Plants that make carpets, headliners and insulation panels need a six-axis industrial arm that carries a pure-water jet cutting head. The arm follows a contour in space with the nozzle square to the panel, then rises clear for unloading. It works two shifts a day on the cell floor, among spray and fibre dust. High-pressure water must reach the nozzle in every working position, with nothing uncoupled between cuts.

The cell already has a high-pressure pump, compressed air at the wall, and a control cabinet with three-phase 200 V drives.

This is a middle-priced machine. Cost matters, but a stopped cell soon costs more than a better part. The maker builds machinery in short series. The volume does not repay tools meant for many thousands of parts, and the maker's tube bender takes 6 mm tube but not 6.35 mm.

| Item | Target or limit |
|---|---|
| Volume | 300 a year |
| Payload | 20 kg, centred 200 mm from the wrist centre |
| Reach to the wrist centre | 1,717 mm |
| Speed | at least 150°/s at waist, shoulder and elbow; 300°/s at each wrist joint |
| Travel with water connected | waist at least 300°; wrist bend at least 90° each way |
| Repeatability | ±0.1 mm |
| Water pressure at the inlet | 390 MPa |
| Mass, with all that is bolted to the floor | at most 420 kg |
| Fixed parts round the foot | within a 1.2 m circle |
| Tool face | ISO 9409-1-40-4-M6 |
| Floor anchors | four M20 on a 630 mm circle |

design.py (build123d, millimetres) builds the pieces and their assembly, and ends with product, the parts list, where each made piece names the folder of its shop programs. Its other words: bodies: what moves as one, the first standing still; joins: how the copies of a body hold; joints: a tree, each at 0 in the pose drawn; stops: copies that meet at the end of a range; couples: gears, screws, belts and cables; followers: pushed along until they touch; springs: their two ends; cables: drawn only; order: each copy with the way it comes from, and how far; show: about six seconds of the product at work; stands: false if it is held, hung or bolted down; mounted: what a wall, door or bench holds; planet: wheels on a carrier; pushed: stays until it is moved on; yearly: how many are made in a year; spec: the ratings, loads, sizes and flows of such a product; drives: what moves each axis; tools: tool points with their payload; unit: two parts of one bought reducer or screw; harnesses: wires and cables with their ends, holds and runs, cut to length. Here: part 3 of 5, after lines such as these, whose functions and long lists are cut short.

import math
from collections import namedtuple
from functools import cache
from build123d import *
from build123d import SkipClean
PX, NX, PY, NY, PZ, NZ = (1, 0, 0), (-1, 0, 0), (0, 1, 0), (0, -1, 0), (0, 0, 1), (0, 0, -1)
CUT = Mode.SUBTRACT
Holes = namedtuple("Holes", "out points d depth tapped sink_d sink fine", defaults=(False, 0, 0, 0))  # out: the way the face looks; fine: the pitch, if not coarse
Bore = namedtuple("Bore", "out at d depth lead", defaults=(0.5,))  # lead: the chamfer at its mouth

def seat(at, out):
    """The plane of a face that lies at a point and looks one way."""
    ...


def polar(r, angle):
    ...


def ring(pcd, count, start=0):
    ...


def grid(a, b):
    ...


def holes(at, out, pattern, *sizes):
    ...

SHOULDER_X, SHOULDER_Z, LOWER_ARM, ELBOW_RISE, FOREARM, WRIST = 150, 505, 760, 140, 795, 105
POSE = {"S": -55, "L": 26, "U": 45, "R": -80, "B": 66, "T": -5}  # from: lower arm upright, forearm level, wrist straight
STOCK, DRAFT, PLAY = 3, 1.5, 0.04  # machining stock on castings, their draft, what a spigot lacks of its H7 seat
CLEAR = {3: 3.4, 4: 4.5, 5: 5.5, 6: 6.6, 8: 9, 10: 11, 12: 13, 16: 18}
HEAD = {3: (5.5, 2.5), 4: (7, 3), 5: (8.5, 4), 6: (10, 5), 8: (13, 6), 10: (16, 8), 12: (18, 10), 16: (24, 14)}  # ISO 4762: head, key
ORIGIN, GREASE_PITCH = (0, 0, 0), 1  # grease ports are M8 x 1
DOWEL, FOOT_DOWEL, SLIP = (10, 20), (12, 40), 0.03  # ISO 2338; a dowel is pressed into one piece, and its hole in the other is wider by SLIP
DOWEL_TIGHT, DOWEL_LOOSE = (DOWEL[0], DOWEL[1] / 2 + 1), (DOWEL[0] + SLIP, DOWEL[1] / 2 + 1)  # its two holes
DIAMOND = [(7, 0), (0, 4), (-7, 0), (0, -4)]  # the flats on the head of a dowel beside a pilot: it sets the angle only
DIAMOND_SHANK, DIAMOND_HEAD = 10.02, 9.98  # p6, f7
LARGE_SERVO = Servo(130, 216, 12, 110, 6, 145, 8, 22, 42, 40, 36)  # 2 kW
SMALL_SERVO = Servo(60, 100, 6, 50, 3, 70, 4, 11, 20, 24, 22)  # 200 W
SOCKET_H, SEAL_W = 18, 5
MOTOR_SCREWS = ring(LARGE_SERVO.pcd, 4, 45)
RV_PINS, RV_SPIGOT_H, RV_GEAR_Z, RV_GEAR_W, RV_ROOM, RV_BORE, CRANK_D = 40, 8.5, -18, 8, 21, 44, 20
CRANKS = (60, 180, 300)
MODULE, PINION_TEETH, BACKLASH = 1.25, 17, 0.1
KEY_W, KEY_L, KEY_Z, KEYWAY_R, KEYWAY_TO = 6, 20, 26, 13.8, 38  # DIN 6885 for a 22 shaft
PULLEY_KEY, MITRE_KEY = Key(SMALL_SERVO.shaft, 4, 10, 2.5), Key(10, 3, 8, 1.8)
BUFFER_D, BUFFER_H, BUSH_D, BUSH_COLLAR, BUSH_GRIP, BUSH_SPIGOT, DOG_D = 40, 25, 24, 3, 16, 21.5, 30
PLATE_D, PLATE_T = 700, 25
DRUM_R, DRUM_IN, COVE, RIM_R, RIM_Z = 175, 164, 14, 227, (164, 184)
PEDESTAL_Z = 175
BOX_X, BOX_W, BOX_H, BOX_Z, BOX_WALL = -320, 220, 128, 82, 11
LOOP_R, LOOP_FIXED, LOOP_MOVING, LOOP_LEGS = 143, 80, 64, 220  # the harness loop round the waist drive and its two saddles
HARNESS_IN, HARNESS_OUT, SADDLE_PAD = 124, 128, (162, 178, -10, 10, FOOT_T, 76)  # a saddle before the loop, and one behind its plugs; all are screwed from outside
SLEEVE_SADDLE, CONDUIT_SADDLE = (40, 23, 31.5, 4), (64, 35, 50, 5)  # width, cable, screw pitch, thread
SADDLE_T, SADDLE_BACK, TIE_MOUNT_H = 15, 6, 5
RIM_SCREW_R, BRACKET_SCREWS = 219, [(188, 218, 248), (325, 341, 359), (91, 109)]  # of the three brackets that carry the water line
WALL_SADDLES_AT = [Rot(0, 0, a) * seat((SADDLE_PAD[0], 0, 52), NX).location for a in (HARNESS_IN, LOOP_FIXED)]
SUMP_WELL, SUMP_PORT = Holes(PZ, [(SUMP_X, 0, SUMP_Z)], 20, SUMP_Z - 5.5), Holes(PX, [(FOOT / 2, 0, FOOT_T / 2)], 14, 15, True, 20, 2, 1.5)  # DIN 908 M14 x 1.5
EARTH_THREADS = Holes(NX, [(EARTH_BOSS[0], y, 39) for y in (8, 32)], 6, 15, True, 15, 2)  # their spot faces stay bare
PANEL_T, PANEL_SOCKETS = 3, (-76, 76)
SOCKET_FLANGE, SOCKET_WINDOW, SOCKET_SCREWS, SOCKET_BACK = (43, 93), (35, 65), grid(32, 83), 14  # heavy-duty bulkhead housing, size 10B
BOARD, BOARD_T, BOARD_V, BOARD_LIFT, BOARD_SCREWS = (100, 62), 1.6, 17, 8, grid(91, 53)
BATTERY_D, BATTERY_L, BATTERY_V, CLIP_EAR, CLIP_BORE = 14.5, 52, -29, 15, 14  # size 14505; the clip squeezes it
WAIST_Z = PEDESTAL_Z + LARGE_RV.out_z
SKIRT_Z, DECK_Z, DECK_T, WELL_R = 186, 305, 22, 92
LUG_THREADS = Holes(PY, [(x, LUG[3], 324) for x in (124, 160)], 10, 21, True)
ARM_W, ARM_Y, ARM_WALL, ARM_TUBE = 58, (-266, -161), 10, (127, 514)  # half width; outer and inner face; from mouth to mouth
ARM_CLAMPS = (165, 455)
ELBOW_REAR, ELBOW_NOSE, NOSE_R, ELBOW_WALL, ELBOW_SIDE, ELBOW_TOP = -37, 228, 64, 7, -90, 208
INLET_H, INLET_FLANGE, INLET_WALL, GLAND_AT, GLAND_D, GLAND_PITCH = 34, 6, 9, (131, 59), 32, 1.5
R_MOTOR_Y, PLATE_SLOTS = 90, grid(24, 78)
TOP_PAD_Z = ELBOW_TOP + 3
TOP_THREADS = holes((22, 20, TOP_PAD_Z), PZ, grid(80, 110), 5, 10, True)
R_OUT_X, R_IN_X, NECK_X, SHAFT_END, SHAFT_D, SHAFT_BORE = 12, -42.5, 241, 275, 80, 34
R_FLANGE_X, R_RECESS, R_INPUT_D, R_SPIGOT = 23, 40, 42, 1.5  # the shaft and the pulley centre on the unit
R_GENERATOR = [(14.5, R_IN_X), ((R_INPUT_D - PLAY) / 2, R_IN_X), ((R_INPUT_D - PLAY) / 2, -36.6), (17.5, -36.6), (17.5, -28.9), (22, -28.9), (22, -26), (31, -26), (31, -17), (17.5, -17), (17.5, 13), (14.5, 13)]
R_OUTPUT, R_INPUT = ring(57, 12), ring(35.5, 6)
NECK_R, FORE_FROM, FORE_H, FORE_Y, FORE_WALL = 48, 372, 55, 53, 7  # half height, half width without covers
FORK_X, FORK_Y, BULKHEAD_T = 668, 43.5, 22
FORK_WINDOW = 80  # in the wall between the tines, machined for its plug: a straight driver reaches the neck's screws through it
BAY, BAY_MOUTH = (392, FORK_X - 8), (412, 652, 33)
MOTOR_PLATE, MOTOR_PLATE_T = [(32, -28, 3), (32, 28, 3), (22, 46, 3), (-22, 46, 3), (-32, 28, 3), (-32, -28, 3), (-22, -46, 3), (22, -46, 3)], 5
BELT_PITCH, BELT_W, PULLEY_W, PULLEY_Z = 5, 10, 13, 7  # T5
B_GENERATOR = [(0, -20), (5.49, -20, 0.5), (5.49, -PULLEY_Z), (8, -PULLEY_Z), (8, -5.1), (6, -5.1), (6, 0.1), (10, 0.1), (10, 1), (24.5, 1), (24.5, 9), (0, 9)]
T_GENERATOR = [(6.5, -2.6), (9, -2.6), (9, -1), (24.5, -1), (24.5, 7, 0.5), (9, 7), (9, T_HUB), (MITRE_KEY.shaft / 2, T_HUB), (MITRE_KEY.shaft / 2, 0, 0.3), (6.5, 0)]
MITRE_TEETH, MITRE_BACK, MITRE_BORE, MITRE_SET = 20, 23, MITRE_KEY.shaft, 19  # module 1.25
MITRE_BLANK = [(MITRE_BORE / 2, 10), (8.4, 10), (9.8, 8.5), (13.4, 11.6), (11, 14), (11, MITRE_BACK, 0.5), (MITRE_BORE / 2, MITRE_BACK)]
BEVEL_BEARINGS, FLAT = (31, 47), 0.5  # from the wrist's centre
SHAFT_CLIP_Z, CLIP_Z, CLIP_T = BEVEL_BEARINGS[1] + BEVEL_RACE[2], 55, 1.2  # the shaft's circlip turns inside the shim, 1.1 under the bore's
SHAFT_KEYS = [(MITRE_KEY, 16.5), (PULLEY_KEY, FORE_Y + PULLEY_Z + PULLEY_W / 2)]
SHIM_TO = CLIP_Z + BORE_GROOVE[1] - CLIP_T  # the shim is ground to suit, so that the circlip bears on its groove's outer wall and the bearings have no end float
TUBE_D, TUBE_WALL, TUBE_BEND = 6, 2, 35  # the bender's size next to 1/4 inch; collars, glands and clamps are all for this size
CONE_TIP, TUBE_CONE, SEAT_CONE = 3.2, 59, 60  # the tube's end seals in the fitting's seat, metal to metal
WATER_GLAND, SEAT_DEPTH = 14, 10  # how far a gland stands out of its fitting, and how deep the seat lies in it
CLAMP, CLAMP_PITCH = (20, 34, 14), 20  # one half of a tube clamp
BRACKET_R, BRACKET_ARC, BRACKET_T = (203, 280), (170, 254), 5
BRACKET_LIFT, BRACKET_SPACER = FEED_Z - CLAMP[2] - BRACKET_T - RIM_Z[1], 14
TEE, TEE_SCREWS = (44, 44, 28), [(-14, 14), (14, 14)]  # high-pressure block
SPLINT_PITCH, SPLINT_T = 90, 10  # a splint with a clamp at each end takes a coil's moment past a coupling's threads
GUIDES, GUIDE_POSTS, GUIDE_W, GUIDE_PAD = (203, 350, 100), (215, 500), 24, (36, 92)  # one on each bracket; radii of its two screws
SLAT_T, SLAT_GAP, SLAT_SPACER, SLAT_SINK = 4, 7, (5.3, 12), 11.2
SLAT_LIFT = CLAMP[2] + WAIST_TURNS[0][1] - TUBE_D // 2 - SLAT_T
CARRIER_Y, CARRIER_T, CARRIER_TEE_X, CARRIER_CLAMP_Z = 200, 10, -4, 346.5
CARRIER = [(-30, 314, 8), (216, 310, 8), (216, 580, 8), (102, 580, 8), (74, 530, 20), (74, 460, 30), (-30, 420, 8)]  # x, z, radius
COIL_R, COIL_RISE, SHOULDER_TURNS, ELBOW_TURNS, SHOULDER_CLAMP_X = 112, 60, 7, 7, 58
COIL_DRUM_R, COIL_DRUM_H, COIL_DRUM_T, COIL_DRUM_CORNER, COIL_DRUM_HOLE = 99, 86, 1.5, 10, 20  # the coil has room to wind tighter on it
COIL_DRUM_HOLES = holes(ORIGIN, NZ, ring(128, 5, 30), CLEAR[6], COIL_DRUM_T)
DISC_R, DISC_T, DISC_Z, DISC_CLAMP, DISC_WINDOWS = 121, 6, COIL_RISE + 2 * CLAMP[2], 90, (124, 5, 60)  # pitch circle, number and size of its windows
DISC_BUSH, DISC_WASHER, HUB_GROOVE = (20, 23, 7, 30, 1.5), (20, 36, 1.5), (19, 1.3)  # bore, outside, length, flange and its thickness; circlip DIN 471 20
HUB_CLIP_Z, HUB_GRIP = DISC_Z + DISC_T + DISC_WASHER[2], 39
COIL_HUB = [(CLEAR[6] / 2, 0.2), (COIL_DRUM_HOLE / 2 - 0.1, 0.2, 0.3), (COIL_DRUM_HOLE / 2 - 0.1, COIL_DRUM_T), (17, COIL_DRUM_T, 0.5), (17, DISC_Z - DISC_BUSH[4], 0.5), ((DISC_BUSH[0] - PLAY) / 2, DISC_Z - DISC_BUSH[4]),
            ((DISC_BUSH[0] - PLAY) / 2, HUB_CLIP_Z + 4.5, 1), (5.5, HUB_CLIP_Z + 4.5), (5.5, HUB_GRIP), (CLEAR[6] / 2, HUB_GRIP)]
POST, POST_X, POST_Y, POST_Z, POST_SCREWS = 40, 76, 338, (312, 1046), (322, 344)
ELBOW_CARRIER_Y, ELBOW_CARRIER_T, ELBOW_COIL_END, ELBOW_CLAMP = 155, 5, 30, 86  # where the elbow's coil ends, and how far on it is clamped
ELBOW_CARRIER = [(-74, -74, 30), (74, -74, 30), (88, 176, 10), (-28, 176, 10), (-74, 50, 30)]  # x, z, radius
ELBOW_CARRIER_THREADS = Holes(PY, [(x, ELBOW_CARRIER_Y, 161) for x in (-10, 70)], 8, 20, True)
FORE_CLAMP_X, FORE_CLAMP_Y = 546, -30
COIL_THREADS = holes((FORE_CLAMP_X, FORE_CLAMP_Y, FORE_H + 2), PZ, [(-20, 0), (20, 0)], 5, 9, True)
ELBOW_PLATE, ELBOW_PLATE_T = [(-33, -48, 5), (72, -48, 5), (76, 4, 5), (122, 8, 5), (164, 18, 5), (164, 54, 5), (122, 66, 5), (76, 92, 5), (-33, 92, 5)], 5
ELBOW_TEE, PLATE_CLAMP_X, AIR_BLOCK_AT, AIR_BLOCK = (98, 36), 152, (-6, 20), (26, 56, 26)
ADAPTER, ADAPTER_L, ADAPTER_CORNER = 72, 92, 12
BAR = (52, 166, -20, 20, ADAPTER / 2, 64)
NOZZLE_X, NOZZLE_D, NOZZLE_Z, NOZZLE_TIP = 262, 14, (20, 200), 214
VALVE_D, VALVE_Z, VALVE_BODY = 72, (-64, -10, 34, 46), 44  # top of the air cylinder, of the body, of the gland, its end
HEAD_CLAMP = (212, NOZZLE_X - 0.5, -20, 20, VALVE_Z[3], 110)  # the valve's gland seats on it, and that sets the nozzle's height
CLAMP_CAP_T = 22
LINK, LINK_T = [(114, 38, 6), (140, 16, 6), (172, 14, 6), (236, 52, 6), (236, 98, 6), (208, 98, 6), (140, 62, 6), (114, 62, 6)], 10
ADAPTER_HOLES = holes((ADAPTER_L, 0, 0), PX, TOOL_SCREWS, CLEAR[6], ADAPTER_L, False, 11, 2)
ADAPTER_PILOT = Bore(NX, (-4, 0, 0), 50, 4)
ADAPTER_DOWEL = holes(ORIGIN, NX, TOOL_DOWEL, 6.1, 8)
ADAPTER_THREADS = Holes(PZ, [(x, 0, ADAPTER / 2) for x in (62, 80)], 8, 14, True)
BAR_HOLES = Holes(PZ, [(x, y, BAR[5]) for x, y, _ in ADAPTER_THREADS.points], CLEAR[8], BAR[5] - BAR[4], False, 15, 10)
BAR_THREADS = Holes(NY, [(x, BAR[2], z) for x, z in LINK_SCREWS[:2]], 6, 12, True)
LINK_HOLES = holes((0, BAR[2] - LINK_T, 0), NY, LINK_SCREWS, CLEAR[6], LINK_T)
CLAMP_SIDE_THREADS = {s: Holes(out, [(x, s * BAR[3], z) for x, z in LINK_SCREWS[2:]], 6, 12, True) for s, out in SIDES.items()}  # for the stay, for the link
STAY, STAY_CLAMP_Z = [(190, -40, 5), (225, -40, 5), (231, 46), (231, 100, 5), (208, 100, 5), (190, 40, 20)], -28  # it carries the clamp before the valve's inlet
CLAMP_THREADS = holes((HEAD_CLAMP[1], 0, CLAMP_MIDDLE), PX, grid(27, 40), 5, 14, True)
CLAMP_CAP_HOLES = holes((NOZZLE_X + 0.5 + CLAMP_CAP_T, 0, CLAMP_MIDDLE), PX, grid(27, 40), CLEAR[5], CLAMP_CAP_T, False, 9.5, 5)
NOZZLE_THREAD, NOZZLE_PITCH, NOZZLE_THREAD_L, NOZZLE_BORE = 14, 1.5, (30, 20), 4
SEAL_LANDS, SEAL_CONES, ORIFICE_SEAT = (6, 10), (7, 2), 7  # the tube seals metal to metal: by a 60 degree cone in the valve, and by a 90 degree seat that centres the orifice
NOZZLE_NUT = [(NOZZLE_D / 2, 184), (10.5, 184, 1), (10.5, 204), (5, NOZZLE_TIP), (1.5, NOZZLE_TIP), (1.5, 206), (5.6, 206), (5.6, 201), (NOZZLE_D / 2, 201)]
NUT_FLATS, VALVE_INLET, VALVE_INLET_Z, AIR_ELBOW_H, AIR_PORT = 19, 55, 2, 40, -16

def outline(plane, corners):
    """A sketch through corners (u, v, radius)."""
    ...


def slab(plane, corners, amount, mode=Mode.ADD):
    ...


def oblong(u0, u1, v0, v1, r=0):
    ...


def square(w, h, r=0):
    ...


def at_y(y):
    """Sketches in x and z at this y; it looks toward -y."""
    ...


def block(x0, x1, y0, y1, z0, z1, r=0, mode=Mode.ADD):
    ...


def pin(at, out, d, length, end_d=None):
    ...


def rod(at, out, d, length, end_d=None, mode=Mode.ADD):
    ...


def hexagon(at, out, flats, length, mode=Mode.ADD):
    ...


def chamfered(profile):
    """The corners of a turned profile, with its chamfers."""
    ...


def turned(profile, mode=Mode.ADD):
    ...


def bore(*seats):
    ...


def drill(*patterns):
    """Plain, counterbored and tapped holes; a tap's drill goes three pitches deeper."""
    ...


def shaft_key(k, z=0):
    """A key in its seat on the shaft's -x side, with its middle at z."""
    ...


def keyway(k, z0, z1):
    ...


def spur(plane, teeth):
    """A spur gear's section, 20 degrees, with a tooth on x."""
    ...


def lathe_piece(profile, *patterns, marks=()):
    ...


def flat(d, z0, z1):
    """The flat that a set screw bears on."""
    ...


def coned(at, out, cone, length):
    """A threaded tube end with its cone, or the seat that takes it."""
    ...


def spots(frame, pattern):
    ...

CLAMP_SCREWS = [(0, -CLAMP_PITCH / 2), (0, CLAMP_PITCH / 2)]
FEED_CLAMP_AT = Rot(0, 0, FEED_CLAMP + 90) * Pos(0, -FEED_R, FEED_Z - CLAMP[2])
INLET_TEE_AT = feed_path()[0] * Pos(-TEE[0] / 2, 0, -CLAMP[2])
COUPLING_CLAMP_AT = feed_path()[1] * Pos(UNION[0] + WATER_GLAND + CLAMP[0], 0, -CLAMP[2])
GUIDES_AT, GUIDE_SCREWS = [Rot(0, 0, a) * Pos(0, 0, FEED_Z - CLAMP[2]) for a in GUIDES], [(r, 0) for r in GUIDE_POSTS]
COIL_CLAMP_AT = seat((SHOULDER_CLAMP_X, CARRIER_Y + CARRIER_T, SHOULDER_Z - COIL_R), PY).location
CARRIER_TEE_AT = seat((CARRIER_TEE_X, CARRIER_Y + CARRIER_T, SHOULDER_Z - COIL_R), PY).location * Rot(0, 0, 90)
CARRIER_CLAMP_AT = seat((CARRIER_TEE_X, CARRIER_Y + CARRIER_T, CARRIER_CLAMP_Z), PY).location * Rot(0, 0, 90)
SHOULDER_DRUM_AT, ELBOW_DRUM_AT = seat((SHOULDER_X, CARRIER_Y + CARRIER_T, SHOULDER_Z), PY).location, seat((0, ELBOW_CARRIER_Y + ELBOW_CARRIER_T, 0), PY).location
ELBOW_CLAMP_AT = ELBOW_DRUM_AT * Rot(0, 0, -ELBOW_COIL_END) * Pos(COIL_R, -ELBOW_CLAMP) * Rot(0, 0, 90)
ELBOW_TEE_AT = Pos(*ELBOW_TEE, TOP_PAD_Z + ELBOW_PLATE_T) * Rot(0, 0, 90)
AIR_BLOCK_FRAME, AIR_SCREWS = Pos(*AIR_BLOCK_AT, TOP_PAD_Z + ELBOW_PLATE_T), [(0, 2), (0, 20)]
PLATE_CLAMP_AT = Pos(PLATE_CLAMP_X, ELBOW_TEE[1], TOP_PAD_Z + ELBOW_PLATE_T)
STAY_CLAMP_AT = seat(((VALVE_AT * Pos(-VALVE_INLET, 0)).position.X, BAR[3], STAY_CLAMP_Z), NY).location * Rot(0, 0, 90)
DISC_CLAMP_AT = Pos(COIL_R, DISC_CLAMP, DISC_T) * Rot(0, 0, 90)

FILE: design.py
BRACKET_HOLES = [[holes(guide.position, PZ, [polar(RIM_SCREW_R, a) for a in angles], CLEAR[6], BRACKET_T), Holes(PZ, spots(guide, GUIDE_SCREWS) + more, 5, BRACKET_T, True)]
                 for guide, angles, more in zip(GUIDES_AT, BRACKET_SCREWS, (spots(FEED_CLAMP_AT, CLAMP_SCREWS) + spots(INLET_TEE_AT, TEE_SCREWS), spots(COUPLING_CLAMP_AT, CLAMP_SCREWS), []))]
SLAT_HOLES = holes((0, 0, SLAT_T), PZ, GUIDE_SCREWS, CLEAR[5], SLAT_T)
DISC_THREADS, DISC_BORE = Holes(PZ, spots(DISC_CLAMP_AT, CLAMP_SCREWS), 5, DISC_T, True), Holes(PZ, [(0, 0, DISC_T)], DISC_BUSH[1], DISC_T)
SPLINT_HOLES = [holes((0, 0, SPLINT_T), PZ, CLAMP_SCREWS, CLEAR[5], SPLINT_T), holes((SPLINT_PITCH, 0, SPLINT_T), PZ, CLAMP_SCREWS, 5, SPLINT_T, True)]
STAY_HOLES = [Holes(NY, CLAMP_SIDE_THREADS[1].points, CLEAR[6], LINK_T), Holes(NY, spots(STAY_CLAMP_AT, CLAMP_SCREWS), 5, LINK_T, True)]
CARRIER_HOLES = [Holes(PY, [(x, CARRIER_Y + CARRIER_T, z) for x, _, z in LUG_THREADS.points], CLEAR[10], CARRIER_T), Holes(PY, [(POST_X, CARRIER_Y + CARRIER_T, z) for z in POST_SCREWS], CLEAR[8], CARRIER_T),
                 Holes(PY, spots(SHOULDER_DRUM_AT, COIL_DRUM_HOLES.points), CLEAR[6], CARRIER_T),
                 Holes(PY, spots(COIL_CLAMP_AT, CLAMP_SCREWS) + spots(CARRIER_CLAMP_AT, CLAMP_SCREWS) + spots(CARRIER_TEE_AT, TEE_SCREWS), 5, CARRIER_T, True),
                 Holes(PY, [tuple(SHOULDER_DRUM_AT.position)], 6, CARRIER_T, True)]
ELBOW_CARRIER_HOLES = [Holes(NY, ELBOW_CARRIER_THREADS.points, CLEAR[8], ELBOW_CARRIER_T), Holes(PY, spots(ELBOW_DRUM_AT, COIL_DRUM_HOLES.points), CLEAR[6], ELBOW_CARRIER_T),
                       Holes(PY, spots(ELBOW_CLAMP_AT, CLAMP_SCREWS), 5, ELBOW_CARRIER_T, True), Holes(PY, [tuple(ELBOW_DRUM_AT.position)], 6, ELBOW_CARRIER_T, True)]
ELBOW_PLATE_HOLES = [Holes(PZ, [(x, y, z + ELBOW_PLATE_T) for x, y, z in TOP_THREADS.points], CLEAR[5], ELBOW_PLATE_T),
                     Holes(PZ, spots(ELBOW_TEE_AT, TEE_SCREWS) + spots(AIR_BLOCK_FRAME, AIR_SCREWS) + spots(PLATE_CLAMP_AT, CLAMP_SCREWS), 5, ELBOW_PLATE_T, True)]
POST_BLOCK = (POST_X - 15, POST_X + 15, CARRIER_Y + CARRIER_T, POST_Y - POST / 2, POST_SCREWS[0] - 10, POST_SCREWS[1] + 10)
POST_BLOCK_THREADS = [Holes(out, [(POST_X, y, z) for z in POST_SCREWS], 8, 20, True) for out, y in ((NY, POST_BLOCK[2]), (PY, POST_BLOCK[3]))]
POST_HOLES = Holes(PY, [(POST_X, POST_Y + POST / 2, z) for z in POST_SCREWS], CLEAR[8], POST, False, 14, 12)  # the heads bear on the core
RISER = (FORE_CLAMP_X - 27, FORE_CLAMP_X + 27, FORE_CLAMP_Y - 10, FORE_CLAMP_Y + 10, FORE_H + 2, COIL_R - CLAMP[2] - SPLINT_T)
RISER_HOLES = [Holes(PZ, [(x, y, RISER[5]) for x, y, _ in COIL_THREADS.points], CLEAR[5], RISER[5] - RISER[4], False, 9.5, 9), holes((FORE_CLAMP_X, FORE_CLAMP_Y, RISER[5]), PZ, [p[::-1] for p in CLAMP_SCREWS], 5, 12, True)]


def guide_strip(plane, thickness):
    slab(plane, oblong(BRACKET_R[0], GUIDE_POSTS[1] + GUIDE_W / 2, -GUIDE_W / 2, GUIDE_W / 2, 8), thickness)


def guide_root(guide):
    """The arm under a guide, and its pad over the rim."""
    slab(Plane(guide), oblong(BRACKET_R[0], BRACKET_R[0] + GUIDE_PAD[0], -GUIDE_PAD[1] / 2, GUIDE_PAD[1] / 2, 8), -BRACKET_T)
    guide_strip(Plane(guide), -BRACKET_T)


def make_waist_bracket():
    middle = sum(BRACKET_ARC) / 2
    with BuildPart() as bracket:
        with BuildSketch(Plane.XY.offset(RIM_Z[1] + BRACKET_LIFT)) as sketch:
            with BuildLine():
                for r in BRACKET_R:
                    ThreePointArc([polar(r, a) for a in (BRACKET_ARC[0], middle, BRACKET_ARC[1])])
                for a in BRACKET_ARC:
                    Line([polar(r, a) for r in BRACKET_R])
            make_face()
            fillet(sketch.vertices(), 6)
        extrude(amount=BRACKET_T, dir=PZ)
        guide_strip(Plane(GUIDES_AT[0]), -BRACKET_T)
        drill(*BRACKET_HOLES[0])
    return bracket.part


def make_coupling_bracket():
    clamp, root = COUPLING_CLAMP_AT.position, (GUIDES_AT[1] * Pos(BRACKET_R[0] + GUIDE_PAD[0] - 6, 0)).position
    with BuildPart() as bracket:
        guide_root(GUIDES_AT[1])
        with BuildSketch(Plane((clamp + root) / 2, x_dir=clamp - root, z_dir=PZ)):
            SlotCenterToCenter((clamp - root).length, CLAMP[1] + 10)
        extrude(amount=-BRACKET_T)
        rod(BRACKET_HOLES[1][0].points[0], NZ, GUIDE_W, BRACKET_T)
        drill(*BRACKET_HOLES[1])
    return bracket.part


def make_guide_bracket():
    with BuildPart() as bracket:
        guide_root(GUIDES_AT[2])
        drill(*BRACKET_HOLES[2])
    return bracket.part


def make_guide_slat():
    with BuildPart() as slat:
        guide_strip(Plane.XY, SLAT_T)
        bore(*[Bore(PZ, p, CLEAR[5], SLAT_T, (SLAT_SINK - CLEAR[5]) / 2) for p in SLAT_HOLES.points])
    return slat.part


def make_coil_disc():
    pcd, count, window = DISC_WINDOWS
    with BuildPart() as disc:
        rod(ORIGIN, PZ, 2 * DISC_R, DISC_T)
        slab(Plane.XY, [(0, 0), (DISC_R - 1, 0), (COIL_R + CLAMP[1] / 2, DISC_CLAMP - CLAMP[0] / 2), (COIL_R + CLAMP[1] / 2, DISC_CLAMP + CLAMP[0] / 2, 3), (0, DISC_CLAMP + CLAMP[0] / 2)], DISC_T)
        drill(holes((0, 0, DISC_T), PZ, ring(pcd, count), window, DISC_T), DISC_BORE, DISC_THREADS)
    return disc.part


def make_coil_hub():
    with BuildPart() as hub:
        turned(COIL_HUB)
        turned([c[:2] for c in oblong(HUB_GROOVE[0] / 2, DISC_BUSH[0], HUB_CLIP_Z, HUB_CLIP_Z + HUB_GROOVE[1])], CUT)
    return hub.part


def make_splint():
    with BuildPart() as splint:
        slab(Plane((SPLINT_PITCH / 2, 0, 0)), square(SPLINT_PITCH + CLAMP[0], CLAMP[1], 3), SPLINT_T)
        drill(*SPLINT_HOLES)
    return splint.part


def make_coil_carrier():
    with BuildPart() as carrier:
        slab(at_y(CARRIER_Y + CARRIER_T), CARRIER, CARRIER_T)
        drill(*CARRIER_HOLES)
    return carrier.part


def make_elbow_carrier():
    with BuildPart() as carrier:
        slab(at_y(ELBOW_CARRIER_Y + ELBOW_CARRIER_T), ELBOW_CARRIER, ELBOW_CARRIER_T)
        drill(*ELBOW_CARRIER_HOLES)
    return carrier.part


def make_elbow_plate():
    with BuildPart() as plate:
        slab(Plane.XY.offset(TOP_PAD_Z), ELBOW_PLATE, ELBOW_PLATE_T)
        drill(*ELBOW_PLATE_HOLES)
    return plate.part


def post_section():
    """A 40 x 40 profile with four T slots of 8."""
    half = [(20, -18), (20, -4), (16, -4), (16, -9), (13, -9), (8, -4.5)]
    side = half + [(x, -y) for x, y in half[::-1]]
    return [(x * c - y * s, x * s + y * c) for c, s in ((1, 0), (0, 1), (-1, 0), (0, -1)) for x, y in side]


def make_post():
    with BuildPart() as post:
        slab(Plane((POST_X, POST_Y, POST_Z[0])), post_section(), POST_Z[1] - POST_Z[0])
        drill(POST_HOLES)
    return post.part


def drilled_block(sizes, *patterns):
    with BuildPart() as piece:
        block(*sizes)
        drill(*patterns)
    return piece.part


def make_post_block():
    return drilled_block(POST_BLOCK, *POST_BLOCK_THREADS)


def make_coil_riser():
    return drilled_block(RISER, *RISER_HOLES)


def adapter_section():
    return chamfered([(u, v, ADAPTER_CORNER) for u, v in grid(ADAPTER, ADAPTER)])


def make_head_adapter():
    with BuildPart() as adapter:
        slab(Plane.YZ.offset(-ADAPTER_PILOT.depth), adapter_section(), ADAPTER_L + ADAPTER_PILOT.depth)
        bore(ADAPTER_PILOT)
        drill(ADAPTER_HOLES, ADAPTER_DOWEL, ADAPTER_THREADS)
    return adapter.part


def make_head_bar():
    return drilled_block(BAR, BAR_HOLES, BAR_THREADS)


def make_head_link():
    with BuildPart() as link:
        slab(at_y(BAR[2]), LINK, LINK_T)
        drill(LINK_HOLES)
    return link.part


def make_head_stay():
    with BuildPart() as stay:
        slab(at_y(BAR[3] + LINK_T), STAY, LINK_T)
        drill(*STAY_HOLES)
    return stay.part


NOZZLE_SEAT = Holes(PZ, [(NOZZLE_X, 0, HEAD_CLAMP[5])], NOZZLE_D, HEAD_CLAMP[5] - HEAD_CLAMP[4])
CLAMP_CAP = (NOZZLE_X + 0.5, NOZZLE_X + 0.5 + CLAMP_CAP_T, *HEAD_CLAMP[2:])


def make_head_clamp():
    return drilled_block(HEAD_CLAMP, NOZZLE_SEAT, CLAMP_THREADS, *CLAMP_SIDE_THREADS.values())


def make_clamp_cap():
    return drilled_block(CLAMP_CAP, NOZZLE_SEAT, CLAMP_CAP_HOLES)


NOZZLE_TUBE = [(NOZZLE_BORE / 2, NOZZLE_Z[0]), (SEAL_LANDS[0] / 2, NOZZLE_Z[0]), (NOZZLE_D / 2, NOZZLE_Z[0] + SEAL_CONES[0]), (NOZZLE_D / 2, NOZZLE_Z[1] - SEAL_CONES[1]),
               (SEAL_LANDS[1] / 2, NOZZLE_Z[1]), (ORIFICE_SEAT / 2, NOZZLE_Z[1]), (NOZZLE_BORE / 2, NOZZLE_Z[1] - (ORIFICE_SEAT - NOZZLE_BORE) / 2)]


def make_nozzle_tube():
    return lathe_piece(NOZZLE_TUBE)


# ---- Bought units. A servo's shaft points along z from its face, and its sockets look along x.
def servo_sockets(m):
    """The mouths of the power and the encoder socket."""
    if m is SMALL_SERVO:
        return [(26, y, m.encoder / 2 - m.length) for y in (-8, 8)]
    return [(m.side / 2 + SOCKET_H, 0, m.encoder + m.brake / 2 - m.length), (0.36 * m.side + SOCKET_H, 0, m.encoder / 2 - m.length)]


def servo_section(m, z0, z1):
    slab(Plane.XY.offset(z0), square(m.side, m.side), z1 - z0)
    for x, y in ring(m.pcd + m.side / 2, 4, 45):
        rod((x, y, z0), PZ, m.side / 2 + 2.6 * m.screw, z1 - z0, mode=CUT)


def servo_stator(m):
    back = m.brake + m.encoder - m.length
    with BuildPart() as stator:
        slab(Plane.XY, chamfered([(u, v, m.side / 16) for u, v in grid(m.side, m.side)]), -m.flange)
        servo_section(m, back, -m.flange)
        turned([(0, 0), ((m.pilot - PLAY) / 2, 0), ((m.pilot - PLAY) / 2, m.pilot_h, 0.5), (0, m.pilot_h)])
        rod((0, 0, -m.flange - 2), NZ, m.side / 2 + 1, -back - 2 * m.flange - 2, mode=CUT)
        rod((0, 0, back), PZ, m.shaft + 0.06, m.length, mode=CUT)
        drill(holes(ORIGIN, PZ, ring(m.pcd, 4, 45), CLEAR[m.screw], m.flange))
    return stator.part


def servo_rotor(m):
    back = m.brake + m.encoder - m.length
    with BuildPart() as rotor:
        turned([(0, m.encoder / 2 - m.length), (m.shaft / 2 - 0.01, m.encoder / 2 - m.length), (m.shaft / 2 - 0.01, m.shaft_l, 0.5), (0, m.shaft_l)])
        rod((0, 0, -m.flange - 2.1), NZ, m.side / 2, -back - 2 * m.flange - 2.2)  # magnets
        rod((0, 0, back - 2), NZ, 0.6 * m.side, 4)  # brake disc
        rod((0, 0, m.encoder / 2 - m.length), PZ, 0.45 * m.side, 1.5)  # code disc
        if m is SMALL_SERVO:
            flat(m.shaft, PULLEY_Z + 1, m.shaft_l)
            add(shaft_key(PULLEY_KEY, PULLEY_Z + PULLEY_W / 2), mode=CUT)
        else:
            add(make_key(), mode=CUT)
            drill(Holes(PZ, [(0, 0, m.shaft_l)], 6, 16, True))
    return rotor.part


def servo_brake(m):
    back = m.encoder - m.length
    with BuildPart() as brake:
        servo_section(m, back, back + m.brake)
        rod((0, 0, back + m.brake), NZ, 0.6 * m.side + 2, 6.3, mode=CUT)
        rod((0, 0, back), PZ, m.shaft + 2, m.brake, mode=CUT)
        if m is not SMALL_SERVO:
            rod(servo_sockets(m)[0], NX, 26, SOCKET_H + 1)
    return brake.part


def servo_encoder(m):
    with BuildPart() as encoder:
        turned([(0, -m.length), (0.36 * m.side, -m.length, 3), (0.36 * m.side, m.encoder - m.length), (0, m.encoder - m.length)])
        x, _, z = servo_sockets(m)[1]
        if m is SMALL_SERVO:
            block(12, x, -15, 15, z - 6, z + 6)
        else:
            rod((x, 0, z), NX, 19, SOCKET_H + 2)
        rod((0, 0, m.encoder - m.length), NZ, 0.55 * m.side, m.encoder - 6, mode=CUT)
    return encoder.part


def make_key():
    with BuildPart(mode=Mode.PRIVATE) as key:
        with BuildSketch(Plane.YZ.offset(LARGE_SERVO.shaft / 2 - 3.5)):
            with Locations((0, KEY_Z)):
                SlotOverall(KEY_L, KEY_W, rotation=90)
        extrude(amount=KEY_W)
    return key.part


# A cycloidal reducer seats on z = 0, with its spur stage below and its output above.
def crank_spots(c):
    return [polar(MODULE * (PINION_TEETH + c.teeth) / 2, a) for a in CRANKS]


def disc_room(c):
    return 4, c.out_z - 20


def reducer_case(c):
    (z0, z1), r = disc_room(c), c.out_d / 2
    with BuildPart() as case:
        turned([(r + 6, -RV_SPIGOT_H), ((c.spigot - PLAY) / 2, -RV_SPIGOT_H, 0.7), ((c.spigot - PLAY) / 2, c.case_h), (r + 6, c.case_h), (r + 6, z1), (r + 2, z1), (r + 2, z0), (r + 6, z0)])
        turned([(r + 8, 0), (c.od / 2, 0, 0.7), (c.od / 2, c.flange, 1), (r + 8, c.flange)])
        add([pin((*p, z0), PZ, 6, z1 - z0) for p in ring(c.out_d + 4, RV_PINS)])
        drill(holes((0, 0, c.flange), PZ, ring(c.pcd, 12), CLEAR[c.screw], c.flange, False, HEAD[c.screw][0] + 1, c.sink))
    return case.part


def reducer_carrier(c, pattern, dowel, grease=()):
    (z0, z1), r = disc_room(c), (c.out_d - PLAY) / 2
    with BuildPart() as carrier:
        turned([(RV_BORE / 2, z1), (r, z1), (r, c.out_z, 0.7), (RV_BORE / 2, c.out_z)])
        turned([(RV_BORE / 2, -RV_SPIGOT_H), (r, -RV_SPIGOT_H), (r, z0), (RV_BORE / 2, z0)])
        add([pin((*p, z0), PZ, 0.17 * c.out_d, z1 - z0) for p in ring(0.62 * c.out_d, 3)])
        drill(holes((0, 0, c.out_z), PZ, crank_spots(c), CRANK_D + 0.06, c.out_z + RV_SPIGOT_H), holes((0, 0, c.out_z), PZ, pattern, 12, 19), holes((0, 0, c.out_z), PZ, [dowel], *DOWEL_LOOSE))
        if grease:
            drill(holes((0, 0, c.out_z), PZ, grease, 6, 20))
    return carrier.part


def reducer_disc(c):
    """One of the two lobed discs, in its mean place"""
    (z0, z1), r, lobes = disc_room(c), c.out_d / 2, RV_PINS - 1
    with BuildPart() as disc:
        with BuildSketch():
            Circle(r - 1.2)
            with PolarLocations(r + 1.5, lobes):
                Circle(5, mode=CUT)
            with Locations(crank_spots(c)):
                Circle(CRANK_D / 2 + 5.5, mode=CUT)
            with PolarLocations(0.31 * c.out_d, 3):
                Circle(0.085 * c.out_d + 1.5, mode=CUT)
            Circle(RV_BORE / 2, mode=CUT)
        extrude(amount=(z1 - z0) / 2 - 0.4)
    return disc.part


def reducer_crank(c):
    z0, z1 = disc_room(c)
    with BuildPart() as crank:
        extrude(spur(Plane.XY.offset(RV_GEAR_Z), c.teeth), RV_GEAR_W, dir=PZ)
        rod((0, 0, RV_GEAR_Z), PZ, CRANK_D, c.out_z - 6 - RV_GEAR_Z)
        for x, z, way in ((1.2, z0 + 0.1, PZ), (-1.2, z1 - 0.1, NZ)):  # eccentrics
            rod((x, 0, z), way, CRANK_D + 8, (z1 - z0) / 2 - 0.1)
    return crank.part


def reducer_bearing(c):
    r = c.out_d / 2
    return lathe_piece([(r + 0.03, 0, 1.5), (r + 6, 0), (r + 6, 8.5, 1.5), (r + 0.03, 8.5)])


def lip_seal(d, outer, width):
    """The lip stands 0.7 into its shaft, the rubber jacket 0.15 into its bore."""
    a, b = d / 2, outer / 2 + 0.15
    return lathe_piece([(b - 1.5, 0), (b, 0, 0.4), (b, width), (a + 1.2, width), (a - 0.7, 1.5), (a + 0.8, 0.6), (a + 2, 1.5), (a + 2.2, width - 1.5), (b - 1.5, width - 1.5)])


def bearing_ring(d, outer, width, inner):
    """The inner ring with its balls' track, or the outer ring."""
    a, b = d / 2, outer / 2
    split = a + 0.32 * (b - a)
    track = lambda gap: [(split + gap, 0), (split + gap, width / 4 - gap), (split + 0.3 * (b - a) + gap, width / 2), (split + gap, 3 * width / 4 + gap), (split + gap, width)]
    return lathe_piece([(a, width, 0.3), (a, 0, 0.3)] + track(0) if inner else [(b, width, 0.3), (b, 0, 0.3)] + track(0.05))


def wave_housing(profile, pattern, z):
    return lathe_piece(profile, holes((0, 0, z), PZ, pattern, CLEAR[4], max(z, 12)))


def wave_output(profile, pattern, z, d, depth):
    return lathe_piece(profile, holes((0, 0, z), PZ, pattern, d, depth))


def make_bend_generator():
    with BuildPart() as generator:
        turned(B_GENERATOR)
        flat(SMALL_SERVO.shaft, -20, -PULLEY_Z - 1)
        add(shaft_key(PULLEY_KEY, -PULLEY_Z - PULLEY_W / 2), mode=CUT)
    return generator.part


def make_flange_generator():
    with BuildPart() as generator:
        turned(T_GENERATOR)
        keyway(MITRE_KEY, T_GENERATOR[0][1], T_GENERATOR[6][1])
    return generator.part


def pulley_r(teeth):
    return teeth * BELT_PITCH / (2 * math.pi) - 0.42


def pulley(teeth, hollow=False):
    r = pulley_r(teeth)
    with BuildPart() as wheel:
        with BuildSketch():
            Circle(r)
            with PolarLocations(r, teeth):
                Trapezoid(4.4, 3.6, 68, rotation=90, mode=CUT)
        extrude(amount=PULLEY_W)
        for z in (0, PULLEY_W - 1):
            rod((0, 0, z), PZ, 2 * r + 5, 1)
        if hollow:
            hub = R_IN_X - ELBOW_REAR + PULLEY_Z
            turned([(0, 0), (r - 1, 0), (r - 1, -hub - R_SPIGOT), (R_INPUT_D / 2, -hub - R_SPIGOT), (R_INPUT_D / 2, -hub), (0, -hub)])
            rod((0, 0, -hub), PZ, 2 * R_GENERATOR[0][0], hub + PULLEY_W, mode=CUT)
            drill(holes((0, 0, -hub), NZ, R_INPUT, CLEAR[3], hub + PULLEY_W))
        else:
            rod(ORIGIN, PZ, SMALL_SERVO.shaft, PULLEY_W, mode=CUT)
            rod((0, 0, PULLEY_W / 2), PX, 4, r + 1, mode=CUT)
            keyway(PULLEY_KEY, 0, PULLEY_W)
    return wheel.part


def belt(teeth, span):
    """From the reducer's pulley at the origin to the motor's on x."""
    r0, r1 = map(pulley_r, teeth)
    wrap = math.degrees(math.acos((r0 - r1) / span))
    with BuildPart() as band:
        with BuildSketch(Plane.XY.offset((PULLEY_W - BELT_W) / 2)):
            for back, mode in ((1, Mode.ADD), (0, CUT)):
                (u0, v0), (u1, v1) = polar(r0 + back, wrap), polar(r1 + back, wrap)
                with BuildLine():
                    ThreePointArc((u0, v0), (-r0 - back, 0), (u0, -v0))
                    ThreePointArc((span + u1, v1), (span + r1 + back, 0), (span + u1, -v1))
                    for s in (-1, 1):
                        Line((u0, s * v0), (span + u1, s * v1))
                make_face(mode=mode)
            with Locations([Pos(span / 2, 0) * Rot(0, 0, s * wrap) * Pos((r0 + r1 - 1) / 2, 0) for s in (-1, 1)]):
                with GridLocations(0, BELT_PITCH, 1, int(span / BELT_PITCH) - 3):
                    Rectangle(1.4, 2.2)
        extrude(amount=BELT_W)
    return band.part


def make_mitre_gear():
    tooth = [(0.84, -5.2), (1, -4.25), (1.17, -1.2), (1.17, 1.2), (1, 4.25), (0.84, 5.2)]  # radius over height, angle
    with BuildPart() as gear:
        loft([outline(Plane.XY.offset(z), [polar(r * z, a + 360 * k / MITRE_TEETH) for k in range(MITRE_TEETH) for r, a in tooth]) for z in (8, MITRE_BACK + 1)], ruled=True)
        turned(MITRE_BLANK, Mode.INTERSECT)
        rod((0, 0, MITRE_SET), PX, 4, 12, mode=CUT)
        keyway(MITRE_KEY, 0, MITRE_BACK)
    return gear.part


def circlip(groove, back, lugs, thick):
    """Diameters of the groove's floor, of the ring's other edge, and that which its plier lugs reach."""
    with BuildPart() as clip:
        turned([c[:2] for c in oblong(groove / 2, lugs / 2, 0, thick)])
        block(0, groove, -groove / 8 - 3.6, groove / 8 + 3.6, 0, thick, mode=Mode.INTERSECT)
        turned([c[:2] for c in oblong(groove / 2, back / 2, 0, thick)])
        block(0, groove, -groove / 8, groove / 8, 0, thick, mode=CUT)
        r, v = (groove + lugs) / 4, groove / 8 + 1.8
        drill(holes(ORIGIN, NZ, [(math.sqrt(r * r - v * v), s * v) for s in (-1, 1)], 1.7, thick))
    return clip.part


def dowel_pin(d, length):
    return lathe_piece([(0, 0), (d / 2, 0, d / 10), (d / 2, length, d / 10), (0, length)])


def make_joint_dowel():
    d, length = DOWEL
    with BuildPart() as dowel:
        turned([(0, 0), (DIAMOND_SHANK / 2, 0, 1), (DIAMOND_SHANK / 2, length / 2), (DIAMOND_HEAD / 2, length / 2), (DIAMOND_HEAD / 2, length, 1), (0, length)])
        with BuildSketch(Plane.XY.offset(length / 2)):
            Circle(d)
            Polygon(*DIAMOND, mode=CUT)
        extrude(amount=length / 2, mode=CUT)
    return dowel.part


def sleeve(inner, outer, length):
    return lathe_piece([c[:2] for c in oblong(inner / 2, outer / 2, 0, length)])


def cap_screw(d, length):
    with BuildPart() as screw:
        turned([(0, -length), (d / 2, -length, min(0.12 * d, 0.6)), (d / 2, 0), (HEAD[d][0] / 2, 0), (HEAD[d][0] / 2, d, d / 10), (0, d)])
        hexagon((0, 0, d), PZ, HEAD[d][1], -0.55 * d, CUT)
    return screw.part


def sunk_screw(length):
    """ISO 10642 M5, from the face of its head."""
    with BuildPart() as screw:
        turned([(0, -length), (2.5, -length, 0.6), (2.5, 2.5 - SLAT_SINK / 2), (SLAT_SINK / 2, 0), (0, 0)])
        hexagon(ORIGIN, PZ, 3, -1.9, CUT)
    return screw.part


def make_button_screw():
    """ISO 7380 M6 x 20: its low head passes the motors' ends."""
    with BuildPart() as screw:
        with BuildSketch(Plane.XZ):
            with BuildLine():
                Polyline((2.4, 3.3), (0, 3.3), (0, -20), (2.4, -20), (3, -19.4), (3, 0), (5.25, 0), (5.25, 0.5))
                RadiusArc((2.4, 3.3), (5.25, 0.5), 6)
            make_face()
        revolve(axis=Axis.Z)
        hexagon((0, 0, 3.3), PZ, 4, -2.1, CUT)
    return screw.part


def make_nut():
    with BuildPart() as nut:
        hexagon(ORIGIN, PZ, 10, 5.2)
        rod(ORIGIN, PZ, 6, 5.2, mode=CUT)
    return nut.part


def make_disc_bush():
    d, outer, length, flange, t = DISC_BUSH
    return lathe_piece([(d / 2 + 0.02, -t), (flange / 2, -t), (flange / 2, 0), (outer / 2 + 0.04, 0), (outer / 2 + 0.04, length - t, 0.5), (d / 2 + 0.02, length - t)])


def make_set_screw():
    with BuildPart() as screw:
        turned([(0, -6), (2, -6, 0.48), (2, 0), (0, 0)])
        hexagon(ORIGIN, PZ, 2, -2, CUT)
    return screw.part


def make_buffer():
    return sleeve(BUSH_D, BUFFER_D, BUFFER_H - BUSH_COLLAR)


def make_fork_plug():
    r, wall = FORK_WINDOW / 2 + 0.4, FORK_X - BAY[1]
    return lathe_piece([(0, wall - 3), (r - 4, wall - 3), (r - 4, 0), (r, 0, 1), (r, wall), (0, wall)])


def make_grease_nipple():
    with BuildPart() as nipple:
        turned([(0, -5.5), (4, -5.5, 0.6), (4, 0), (3, 3), (2.45, 4.4), (2.45, 5.8), (3.25, 6.8), (3.25, 7.9), (1.6, 10.5), (1, 10.5), (1, 10), (0, 10)])
        slab(Plane.XY, ring(9 / math.cos(math.pi / 6), 6, 30), 3)
        rod((0, 0, 3), NZ, 2.5, 8.5, mode=CUT)
        with Locations((0, 0, 9.6)):  # the ball that closes it
            Sphere(0.9)
    return nipple.part


def screw_plug(d, length, head, key):
    with BuildPart() as plug:
        turned([(0, -length), (d / 2, -length, 0.6), (d / 2, 0), (head / 2, 0), (head / 2, 3, 0.5), (0, 3)])
        hexagon((0, 0, 3), PZ, key, -key, CUT)
    return plug.part


def grommet(cable, wall):
    return lathe_piece([(cable / 2, 3, 1), (13, 3, 1), (13, 0), (10.5, 0), (10.5, -wall - 4, 1), (cable / 2, -wall - 4, 1)])


def make_conduit_gland():
    with BuildPart() as gland:
        hexagon(ORIGIN, PZ, 45, 5)
        turned([(0, -INLET_WALL), (GLAND_D / 2, -INLET_WALL, 0.8), (GLAND_D / 2, 0), (22, 0), (22, 14, 1.5), (0, 14)])
        rod((0, 0, -INLET_WALL), PZ, 25, 30, mode=CUT)  # the harness's small plugs pass one by one
        rod((0, 0, 4), PZ, CONDUIT_SADDLE[1], 14, mode=CUT)
    return gland.part

def make_base_socket():
    (w, h), (a, b) = SOCKET_FLANGE, SOCKET_WINDOW
    with BuildPart() as socket:
        slab(Plane.XY, square(w, h, 5), 4)
        slab(Plane.XY, square(w, b + 8, 5), 28)
        slab(Plane.XY, square(a - 1, b - 1, 2), -SOCKET_BACK)
        slab(Plane.XY.offset(28), square(a + 1, b + 1, 2), -8, CUT)
        with BuildSketch(Plane.XY.offset(20)):
            with GridLocations(5, 8, 6, 7):
                Circle(1.2)
        extrude(amount=-8, mode=CUT)
        for v in (-22, 22):  # pegs of the locking levers
            for s, out in ((1, PX), (-1, NX)):
                rod((s * w / 2, v, 16), out, 7, 4)
        drill(holes(ORIGIN, NZ, SOCKET_SCREWS, CLEAR[4], 4))
    return socket.part


def make_battery():
    return lathe_piece([(0, 0), (BATTERY_D / 2, 0, 1), (BATTERY_D / 2, BATTERY_L, 1), (0, BATTERY_L)])


def make_battery_clip():
    with BuildPart() as clip:
        rod((-6, CLIP_EAR, BATTERY_D / 2 + 1.2), PX, CLIP_BORE + 2.8, 12)
        block(-6, 6, -6, CLIP_EAR, 0, 2.4)
        rod((-6, CLIP_EAR, BATTERY_D / 2 + 1.2), PX, CLIP_BORE, 12, mode=CUT)
        rod(ORIGIN, PZ, CLEAR[4], 3, mode=CUT)
    return clip.part


def make_tie_mount():
    with BuildPart() as mount:
        slab(Plane.XY, square(19, 19, 2), 1.5)
        slab(Plane.XY, square(11, 7), TIE_MOUNT_H)
        block(-2.6, 2.6, -5, 5, 1.5, 3.5, mode=CUT)
    return mount.part


def make_tube_clamp():
    with BuildPart() as half:
        slab(Plane.XY, square(*CLAMP[:2], 3), CLAMP[2] - 0.3)
        rod((-CLAMP[0], 0, CLAMP[2]), PX, TUBE_D, 2 * CLAMP[0], mode=CUT)
        drill(holes(ORIGIN, NZ, CLAMP_SCREWS, CLEAR[5], CLAMP[2]))
    return half.part


def water_gland(at, out):
    """An M14 x 1.5 gland nut on a face. It bears on the collar that is screwed on the tube, and so presses the cone into its seat."""
    rod(at, out, 14, 4)
    hexagon(Vector(at) + Vector(out) * 4, out, 16, WATER_GLAND - 4)
    add(coned(Vector(at) - Vector(out) * SEAT_DEPTH, out, SEAT_CONE, SEAT_DEPTH + WATER_GLAND), mode=CUT)


def make_water_elbow():
    with BuildPart() as elbow:
        slab(Plane.XY, square(*TEE[:2], 2), TEE[2])
        for out in (PX, NY):
            water_gland(Vector(0, 0, TEE[2] / 2) + Vector(out) * TEE[0] / 2, out)
            rod(Vector(0, 0, TEE[2] / 2) - Vector(out) * 2, out, 2.4 + 0.2 * out[0], TEE[0], mode=CUT)
        drill(holes(ORIGIN, PZ, [(*p, TEE[2]) for p in TEE_SCREWS], CLEAR[5], TEE[2]))
    return elbow.part


def water_coupling(length, flats):
    with BuildPart() as coupling:
        hexagon(ORIGIN, PX, flats, length)
        water_gland(ORIGIN, NX)
        water_gland((length, 0, 0), PX)
        rod(ORIGIN, PX, 2.4, length, mode=CUT)
    return coupling.part


def make_air_manifold():
    with BuildPart() as manifold:
        slab(Plane.XY, square(*AIR_BLOCK[:2], 2), AIR_BLOCK[2])
        rod((-28, AIR_PORT, 15), PX, 14, 56)
        rod((-28, AIR_PORT, 15), PX, 6, 56, mode=CUT)
        drill(holes((0, 0, AIR_BLOCK[2]), PZ, AIR_SCREWS, CLEAR[5], AIR_BLOCK[2]))
    return manifold.part


def make_post_cap():
    with BuildPart() as cap:
        slab(Plane.XY.offset(-10), square(POST + 4, POST + 4, 3), 13)
        slab(Plane.XY, square(POST - 0.8, POST - 0.8), -10, CUT)
    return cap.part


def make_valve():
    top, body, gland, end = VALVE_Z
    with BuildPart() as valve:
        turned([(0, top), (VALVE_D / 2, top, 2), (VALVE_D / 2, body, 2), (16, body), (16, body + 6), (0, body + 6)])
        hexagon((0, 0, body + 6), PZ, VALVE_BODY, gland - body - 6)
        hexagon((0, 0, gland), PZ, 24, end - gland)
        block(-VALVE_INLET - 10, -12, -10, 10, VALVE_INLET_Z, 26, 1)
        water_gland((-VALVE_INLET, 0, VALVE_INLET_Z), NZ)
        turned([(0, NOZZLE_Z[0]), *NOZZLE_TUBE[1:3], (NOZZLE_D / 2, end), (0, end)], CUT)
        rod((0, 0, 8), PZ, 3, end, mode=CUT)
        rod((2, 0, 16), NX, 2.4, VALVE_INLET + 4, mode=CUT)
        rod((-VALVE_INLET, 0, 0), PZ, 2.8, 18, mode=CUT)
        rod((0, 0, top), PZ, 10, 8, mode=CUT)
    return valve.part


def make_air_elbow():
    with BuildPart() as elbow:
        rod((0, 0, -6), PZ, 10, 42)
        hexagon(ORIGIN, PZ, 14, 20)
        rod((-8, 0, AIR_ELBOW_H), PX, 17, 30)
        rod((-4, 0, AIR_ELBOW_H), PX, 6, 30, mode=CUT)
        rod((0, 0, -6), PZ, 5, AIR_ELBOW_H + 6, mode=CUT)
    return elbow.part


def make_nozzle_nut():
    with BuildPart() as nut:
        turned(NOZZLE_NUT)
        hexagon((0, 0, 180), PZ, NUT_FLATS, 40, Mode.INTERSECT)
    return nut.part


BASE = Pos(0, 0, PLATE_T)
TURRET = BASE * Rot(0, 0, POSE["S"])
ARM = TURRET * Pos(SHOULDER_X, 0, SHOULDER_Z) * Rot(0, POSE["L"], 0)
ELBOW = ARM * Pos(0, 0, LOWER_ARM) * Rot(0, POSE["U"], 0)
FORE = ELBOW * Pos(0, 0, ELBOW_RISE) * Rot(POSE["R"], 0, 0)
HAND = FORE * Pos(FOREARM, 0, 0) * Rot(0, POSE["B"], 0)
TOOL = HAND * Pos(WRIST, 0, 0) * Rot(POSE["T"], 0, 0)
FLIP = Rot(180, 0, 0)
PLACES, BODIES, JOINS, SCREW_SIZES = {}, {}, [], set()


def at(frame, *point):
    return list((frame * Pos(*(point or ORIGIN))).position)


def way(frame, direction=PZ):
    return list(Vector(at(frame, *direction)) - frame.position)


def on(frame, point, out, turn=0):
    return frame * seat(point, out).location * Rot(0, 0, turn)


def copies(piece, body, *places):
    """Notes where copies of a piece stand and what they move with, and gives their names."""
    known = PLACES.setdefault(piece, [])
    names = [f"{piece}-{len(known) + k + 1}" for k in range(len(places))]
    known += places
    BODIES.setdefault(body, []).extend(names)
    return names


def step(names, frame, travel=80, direction=PZ, path=None):
    if path:
        return {"put": names, "path": [way(frame, move) for move in path]}
    return {"put": names, "from": way(frame, direction), "travel": travel}


def put(piece, body, place, *route, join=None, **path):
    """One piece, which comes along its own z unless another way is given."""
    names = copies(piece, body, place)
    if join:
        JOINS.append([names[0], *join])
    return step(names, place, *route, **path)


def screws(d, length, body, frame, pattern, z=0, travel=None, **path):
    SCREW_SIZES.add((d, length))
    return step(copies(f"Screw M{d}x{length}", body, *[frame * Pos(u, v, z) for u, v in pattern]), frame, travel or length + 30, **path)


def seen(h):
    """A hole pattern in the plane through the origin that looks its way, and the height of its face there."""
    local = [seat(ORIGIN, h.out).to_local_coords(Vector(p)) for p in h.points]
    return [(p.X, p.Y) for p in local], local[0].Z


def screws_in(h, d, length, body, frame, lift=0, **route):
    pattern, z = seen(h)
    return screws(d, length, body, on(frame, ORIGIN, h.out), pattern, z + lift - h.sink, **route)


def group(name, steps, *route, path=None, **more):
    return [{"group": name, "steps": steps}, step(["@" + name], *route, path=path) | more]


def servo(size, axis, body, place):
    parts = [name for part in ("stator", "brake", "encoder") for name in copies(f"{size} servo {part}", body, place)]
    return {"put": parts + copies(f"{size} servo rotor", axis + " rotor", place)}


def main_motor(size, axis, body, place, gear, end, length):
    """A servo with its key, pinion and end screw, built on the bench and screwed on."""
    rotor = axis + " rotor"
    bench = [servo(size, axis, body, place), put("Key", rotor, place, 30, PX), put(gear, rotor, place), screws(6, length, rotor, place, [(0, 0)], end)]
    return group(axis + " motor", bench, place, 400, NZ) + [screws(8, 25, body, place * FLIP, MOTOR_SCREWS, LARGE_SERVO.flange, 400)]


def reducer(size, c, axis, case, carrier, carrier_body, place, motor):
    (z0, z1), tooth = disc_room(c), way(place.inverse() * motor, PX)
    case_body = case[0]
    names = copies(f"{size} reducer case", *case) + copies(carrier, carrier_body, place)
    names += copies(f"{size} reducer bearing", case_body, place * Pos(0, 0, z1), place * Pos(0, 0, z0) * FLIP)
    names += copies(f"{size} reducer seal", case_body, place * Pos(0, 0, c.case_h - SEAL_W))
    names += copies(f"{size} reducer disc", carrier_body, place * Pos(0, 0, z0), place * Pos(0, 0, (z0 + z1) / 2 + 0.4))
    for k, (a, spot) in enumerate(zip(CRANKS, crank_spots(c))):
        mesh = a + 180 + (180 + (a - math.degrees(math.atan2(tooth[1], tooth[0]))) * PINION_TEETH) / c.teeth
        names += copies(f"{size} reducer crank", f"{axis} crank {k + 1}", place * Pos(*spot) * Rot(0, 0, mesh))
    return names


def bearing(name, place, seat_copy, shaft_body, housing_body, tight=0):
    """tight: the ring that is pressed on to its seat, 0 for the inner, 1 for the outer."""
    names = copies(name + " inner", shaft_body, place) + copies(name + " outer", housing_body, place)
    JOINS.append([names[tight], seat_copy, "press"])
    return names


def wave_unit(name, bodies, places):
    return [n for part, body, place in zip(("housing", "flexspline", "generator"), bodies, places) for n in copies(f"{name} reducer {part}", body, place)]


def set_screw(body, place, z, d):
    return put("Set screw", body, on(place, (d / 2 - FLAT + 6, 0, z), PX), 60)


def wheel(piece, body, place):
    """A pulley: its key drives it, and its set screw holds it along the shaft."""
    return [put("Pulley key", body, place * Pos(0, 0, PULLEY_W / 2), 20, NX), put(piece, body, place, 40), set_screw(body, place, PULLEY_W / 2, SMALL_SERVO.shaft)]


def wrist_motor(axis, body, place, piece, turn=0):
    """A small servo on its slotted plate, with its pulley."""
    plate = place * Rot(0, 0, turn)
    bench = [servo("Small", axis, body, place), put("Motor plate", body, plate), screws(4, 10, body, place * FLIP, ring(SMALL_SERVO.pcd, 4, 45), SMALL_SERVO.flange, 120), *wheel(piece, axis + " rotor", place * Pos(0, 0, PULLEY_Z))]
    return group(axis + " motor", bench, place, 130) + [screws(4, 14, body, plate, PLATE_SLOTS, MOTOR_PLATE_T)]


def bevel_cartridge(body, piece, housing_body, housing, place):
    """A mitre gear's shaft with its two bearings, pushed into its housing and held by a shim and a circlip."""
    shaft = piece + "-1"
    rings = lambda z: step(bearing("Bevel bearing", place * Pos(0, 0, z), shaft, body, housing_body), place)
    bench = [put(piece, body, place), rings(BEVEL_BEARINGS[0]), put("Bearing spacer", housing_body, place), rings(BEVEL_BEARINGS[1]),
             put("Shaft circlip", body, place * Pos(0, 0, SHAFT_CLIP_Z), join=(shaft, "snap")), put("Mitre key", body, place * Pos(0, 0, SHAFT_KEYS[0][1]), 20, NX)]
    return group(body, bench, place) + [put("Bearing shim", housing_body, place), put("Bore circlip", housing_body, place * Pos(0, 0, SHIM_TO), join=(housing, "snap"))]


def clamp_top(body, place, tube_name=None, **route):
    return put("Tube clamp", body, place * Pos(0, 0, 2 * CLAMP[2]) * FLIP, 80, NZ, join=tube_name and (tube_name, "clamp"), **route)


def clamp_screws(body, place):
    return screws(5, 35, body, place, CLAMP_SCREWS, 2 * CLAMP[2])


def close_clamp(body, place, tube_name=None):
    return [clamp_top(body, place, tube_name), clamp_screws(body, place)]


def coil_drum(body, place, plate_t):
    """A drum on its carrier plate: screws from behind, nuts inside, and the disc's hub in its middle."""
    spots_in = [p[:2] for p in COIL_DRUM_HOLES.points]
    return [put("Coil drum", body, place), step(copies("Button screw", body, *[place * Pos(*p, -plate_t) * FLIP for p in spots_in]), place, 50, NZ),
            step(copies("Nut", body, *[place * Pos(*p, COIL_DRUM_T) for p in spots_in]), place, 100), put("Coil hub", body, place, 100), screws(6, 45, body, place, [(0, 0)], HUB_GRIP, 120)]


def coil_disc(number, body, hub, place):
    """A disc with its bush goes on a hub of that body, and a thrust washer and a circlip keep it there."""
    bench = [put("Coil disc", "lower arm", place), put("Disc bush", "lower arm", hub * Pos(0, 0, DISC_Z), 30, NZ, join=(f"Coil disc-{number}", "press"))]
    return group(f"disc {number}", bench, hub, 40) + [put("Thrust washer", body, hub * Pos(0, 0, DISC_Z + DISC_T)), put("Hub circlip", body, hub * Pos(0, 0, HUB_CLIP_Z), join=(f"Coil hub-{number}", "snap"))]


def slat(guide, level):
    """A slat of the waist coil's guide and the two spacers under it; it slides in between the turns."""
    place = BASE * guide * Pos(0, 0, SLAT_LIFT + level * (SLAT_T + SLAT_GAP))
    spacer, height = ("Slat spacer", SLAT_GAP) if level else ("Guide spacer", SLAT_LIFT)
    return [step(copies(spacer, "base", *[place * Pos(*p, -height) for p in GUIDE_SCREWS]), place), put("Guide slat", "base", place, 330, PX)]


def coil_guide(guide, slats, length):
    top = BASE * guide * Pos(0, 0, SLAT_LIFT + slats * (SLAT_T + SLAT_GAP) - SLAT_GAP)
    return [s for level in range(slats) for s in slat(guide, level)] + [step(copies(f"Sunk screw M5x{length}", "base", *[top * Pos(*p) for p in GUIDE_SCREWS]), top, 100)]


def greasers(body, frame, *ports):
    inlet, outlet = (on(frame, p, h.out) * Pos(0, 0, -h.sink) for h in ports for p in h.points)
    return [put("Grease nipple", body, inlet, 120), put("Sealing ring", body, outlet, 120), put("Grease plug", body, outlet * Pos(0, 0, 1), 120)]


def buffer(body, place):
    bush = put("Buffer bush", body, place)
    return [bush, put("Buffer", body, place * Pos(0, 0, BUSH_COLLAR), join=(bush["put"][0], "glue"))]


def buffers(h, body, frame):
    return [s for p in h.points for s in buffer(body, on(frame, p, h.out))] + [screws_in(h, 8, 50, body, frame, h.sink + BUSH_GRIP)]


def dowels(holder, body, frame, *patterns, pilot=ORIGIN, piece="Joint dowel", depth=DOWEL[1] / 2):
    """A diamond pin's two lands lie across the line to its pilot's axis."""
    return [put(piece, body, frame * Plane(p, x_dir=(Vector(p) - pilot).cross(Vector(h.out)), z_dir=h.out).location * Pos(0, 0, -depth), join=(holder, "press")) for h in patterns for p in h.points]


def through_hatch(place, angle):
    """A saddle goes in at the hand hole, and along under the deck to its place."""
    return step(copies("Harness saddle", "turret", place), TURRET, path=[(0, 0, -9), (0, 90, 0), (-90, 0, 0), (0, 0, 450)]) | {"turn": {"at": at(TURRET), "axis": PZ, "angle": 90 - angle}}


def earth_screw(d, length, place):
    """A screw and a serrated washer over a ring terminal."""
    return [put(f"Lock washer M{d}", "base", place * Pos(0, 0, RING_T)), screws(d, length, "base", place, [(0, 0)], RING_T + LOCK_WASHERS[d][2])]


RING_T, LOCK_WASHERS = 0.8, {4: (4.3, 8, 0.5), 6: (6.4, 11, 0.7)}  # DIN 6798 A
EARTHS = [on(BASE, p, NX) * Pos(0, 0, -EARTH_THREADS.sink) for p in EARTH_THREADS.points]
SUMP_PLUG = on(BASE, SUMP_PORT.points[0], PX) * Pos(0, 0, -SUMP_PORT.sink)
PANEL = on(BASE, (BOX_X - PANEL_T, 0, BOX_Z), PX)
PANEL_IN = PANEL * Pos(0, 0, PANEL_T)
BOARD_AT = PANEL_IN * Pos(0, BOARD_V, BOARD_LIFT)
BATTERY_AT = on(PANEL_IN, (10 - BATTERY_L / 2, BATTERY_V, BATTERY_D / 2 + 1.2), PX)
WALL_SADDLES = [BASE * place for place in WALL_SADDLES_AT]
LOOP_SADDLE, JUNCTION, DECK_SADDLE = (TURRET * Rot(0, 0, a - 90) * Pos(0, LOOP_R, DECK_Z - DECK_T) * FLIP for a in (LOOP_MOVING, (LOOP_MOVING + HARNESS_OUT) / 2, HARNESS_OUT))
ARM_SADDLES = [on(ARM, (0, ARM_Y[0] + ARM_WALL, z), PY, 90) for z in ARM_CLAMPS]
S_GEAR, WAIST = TURRET * Pos(0, 0, PEDESTAL_Z), TURRET * Pos(0, 0, WAIST_Z)
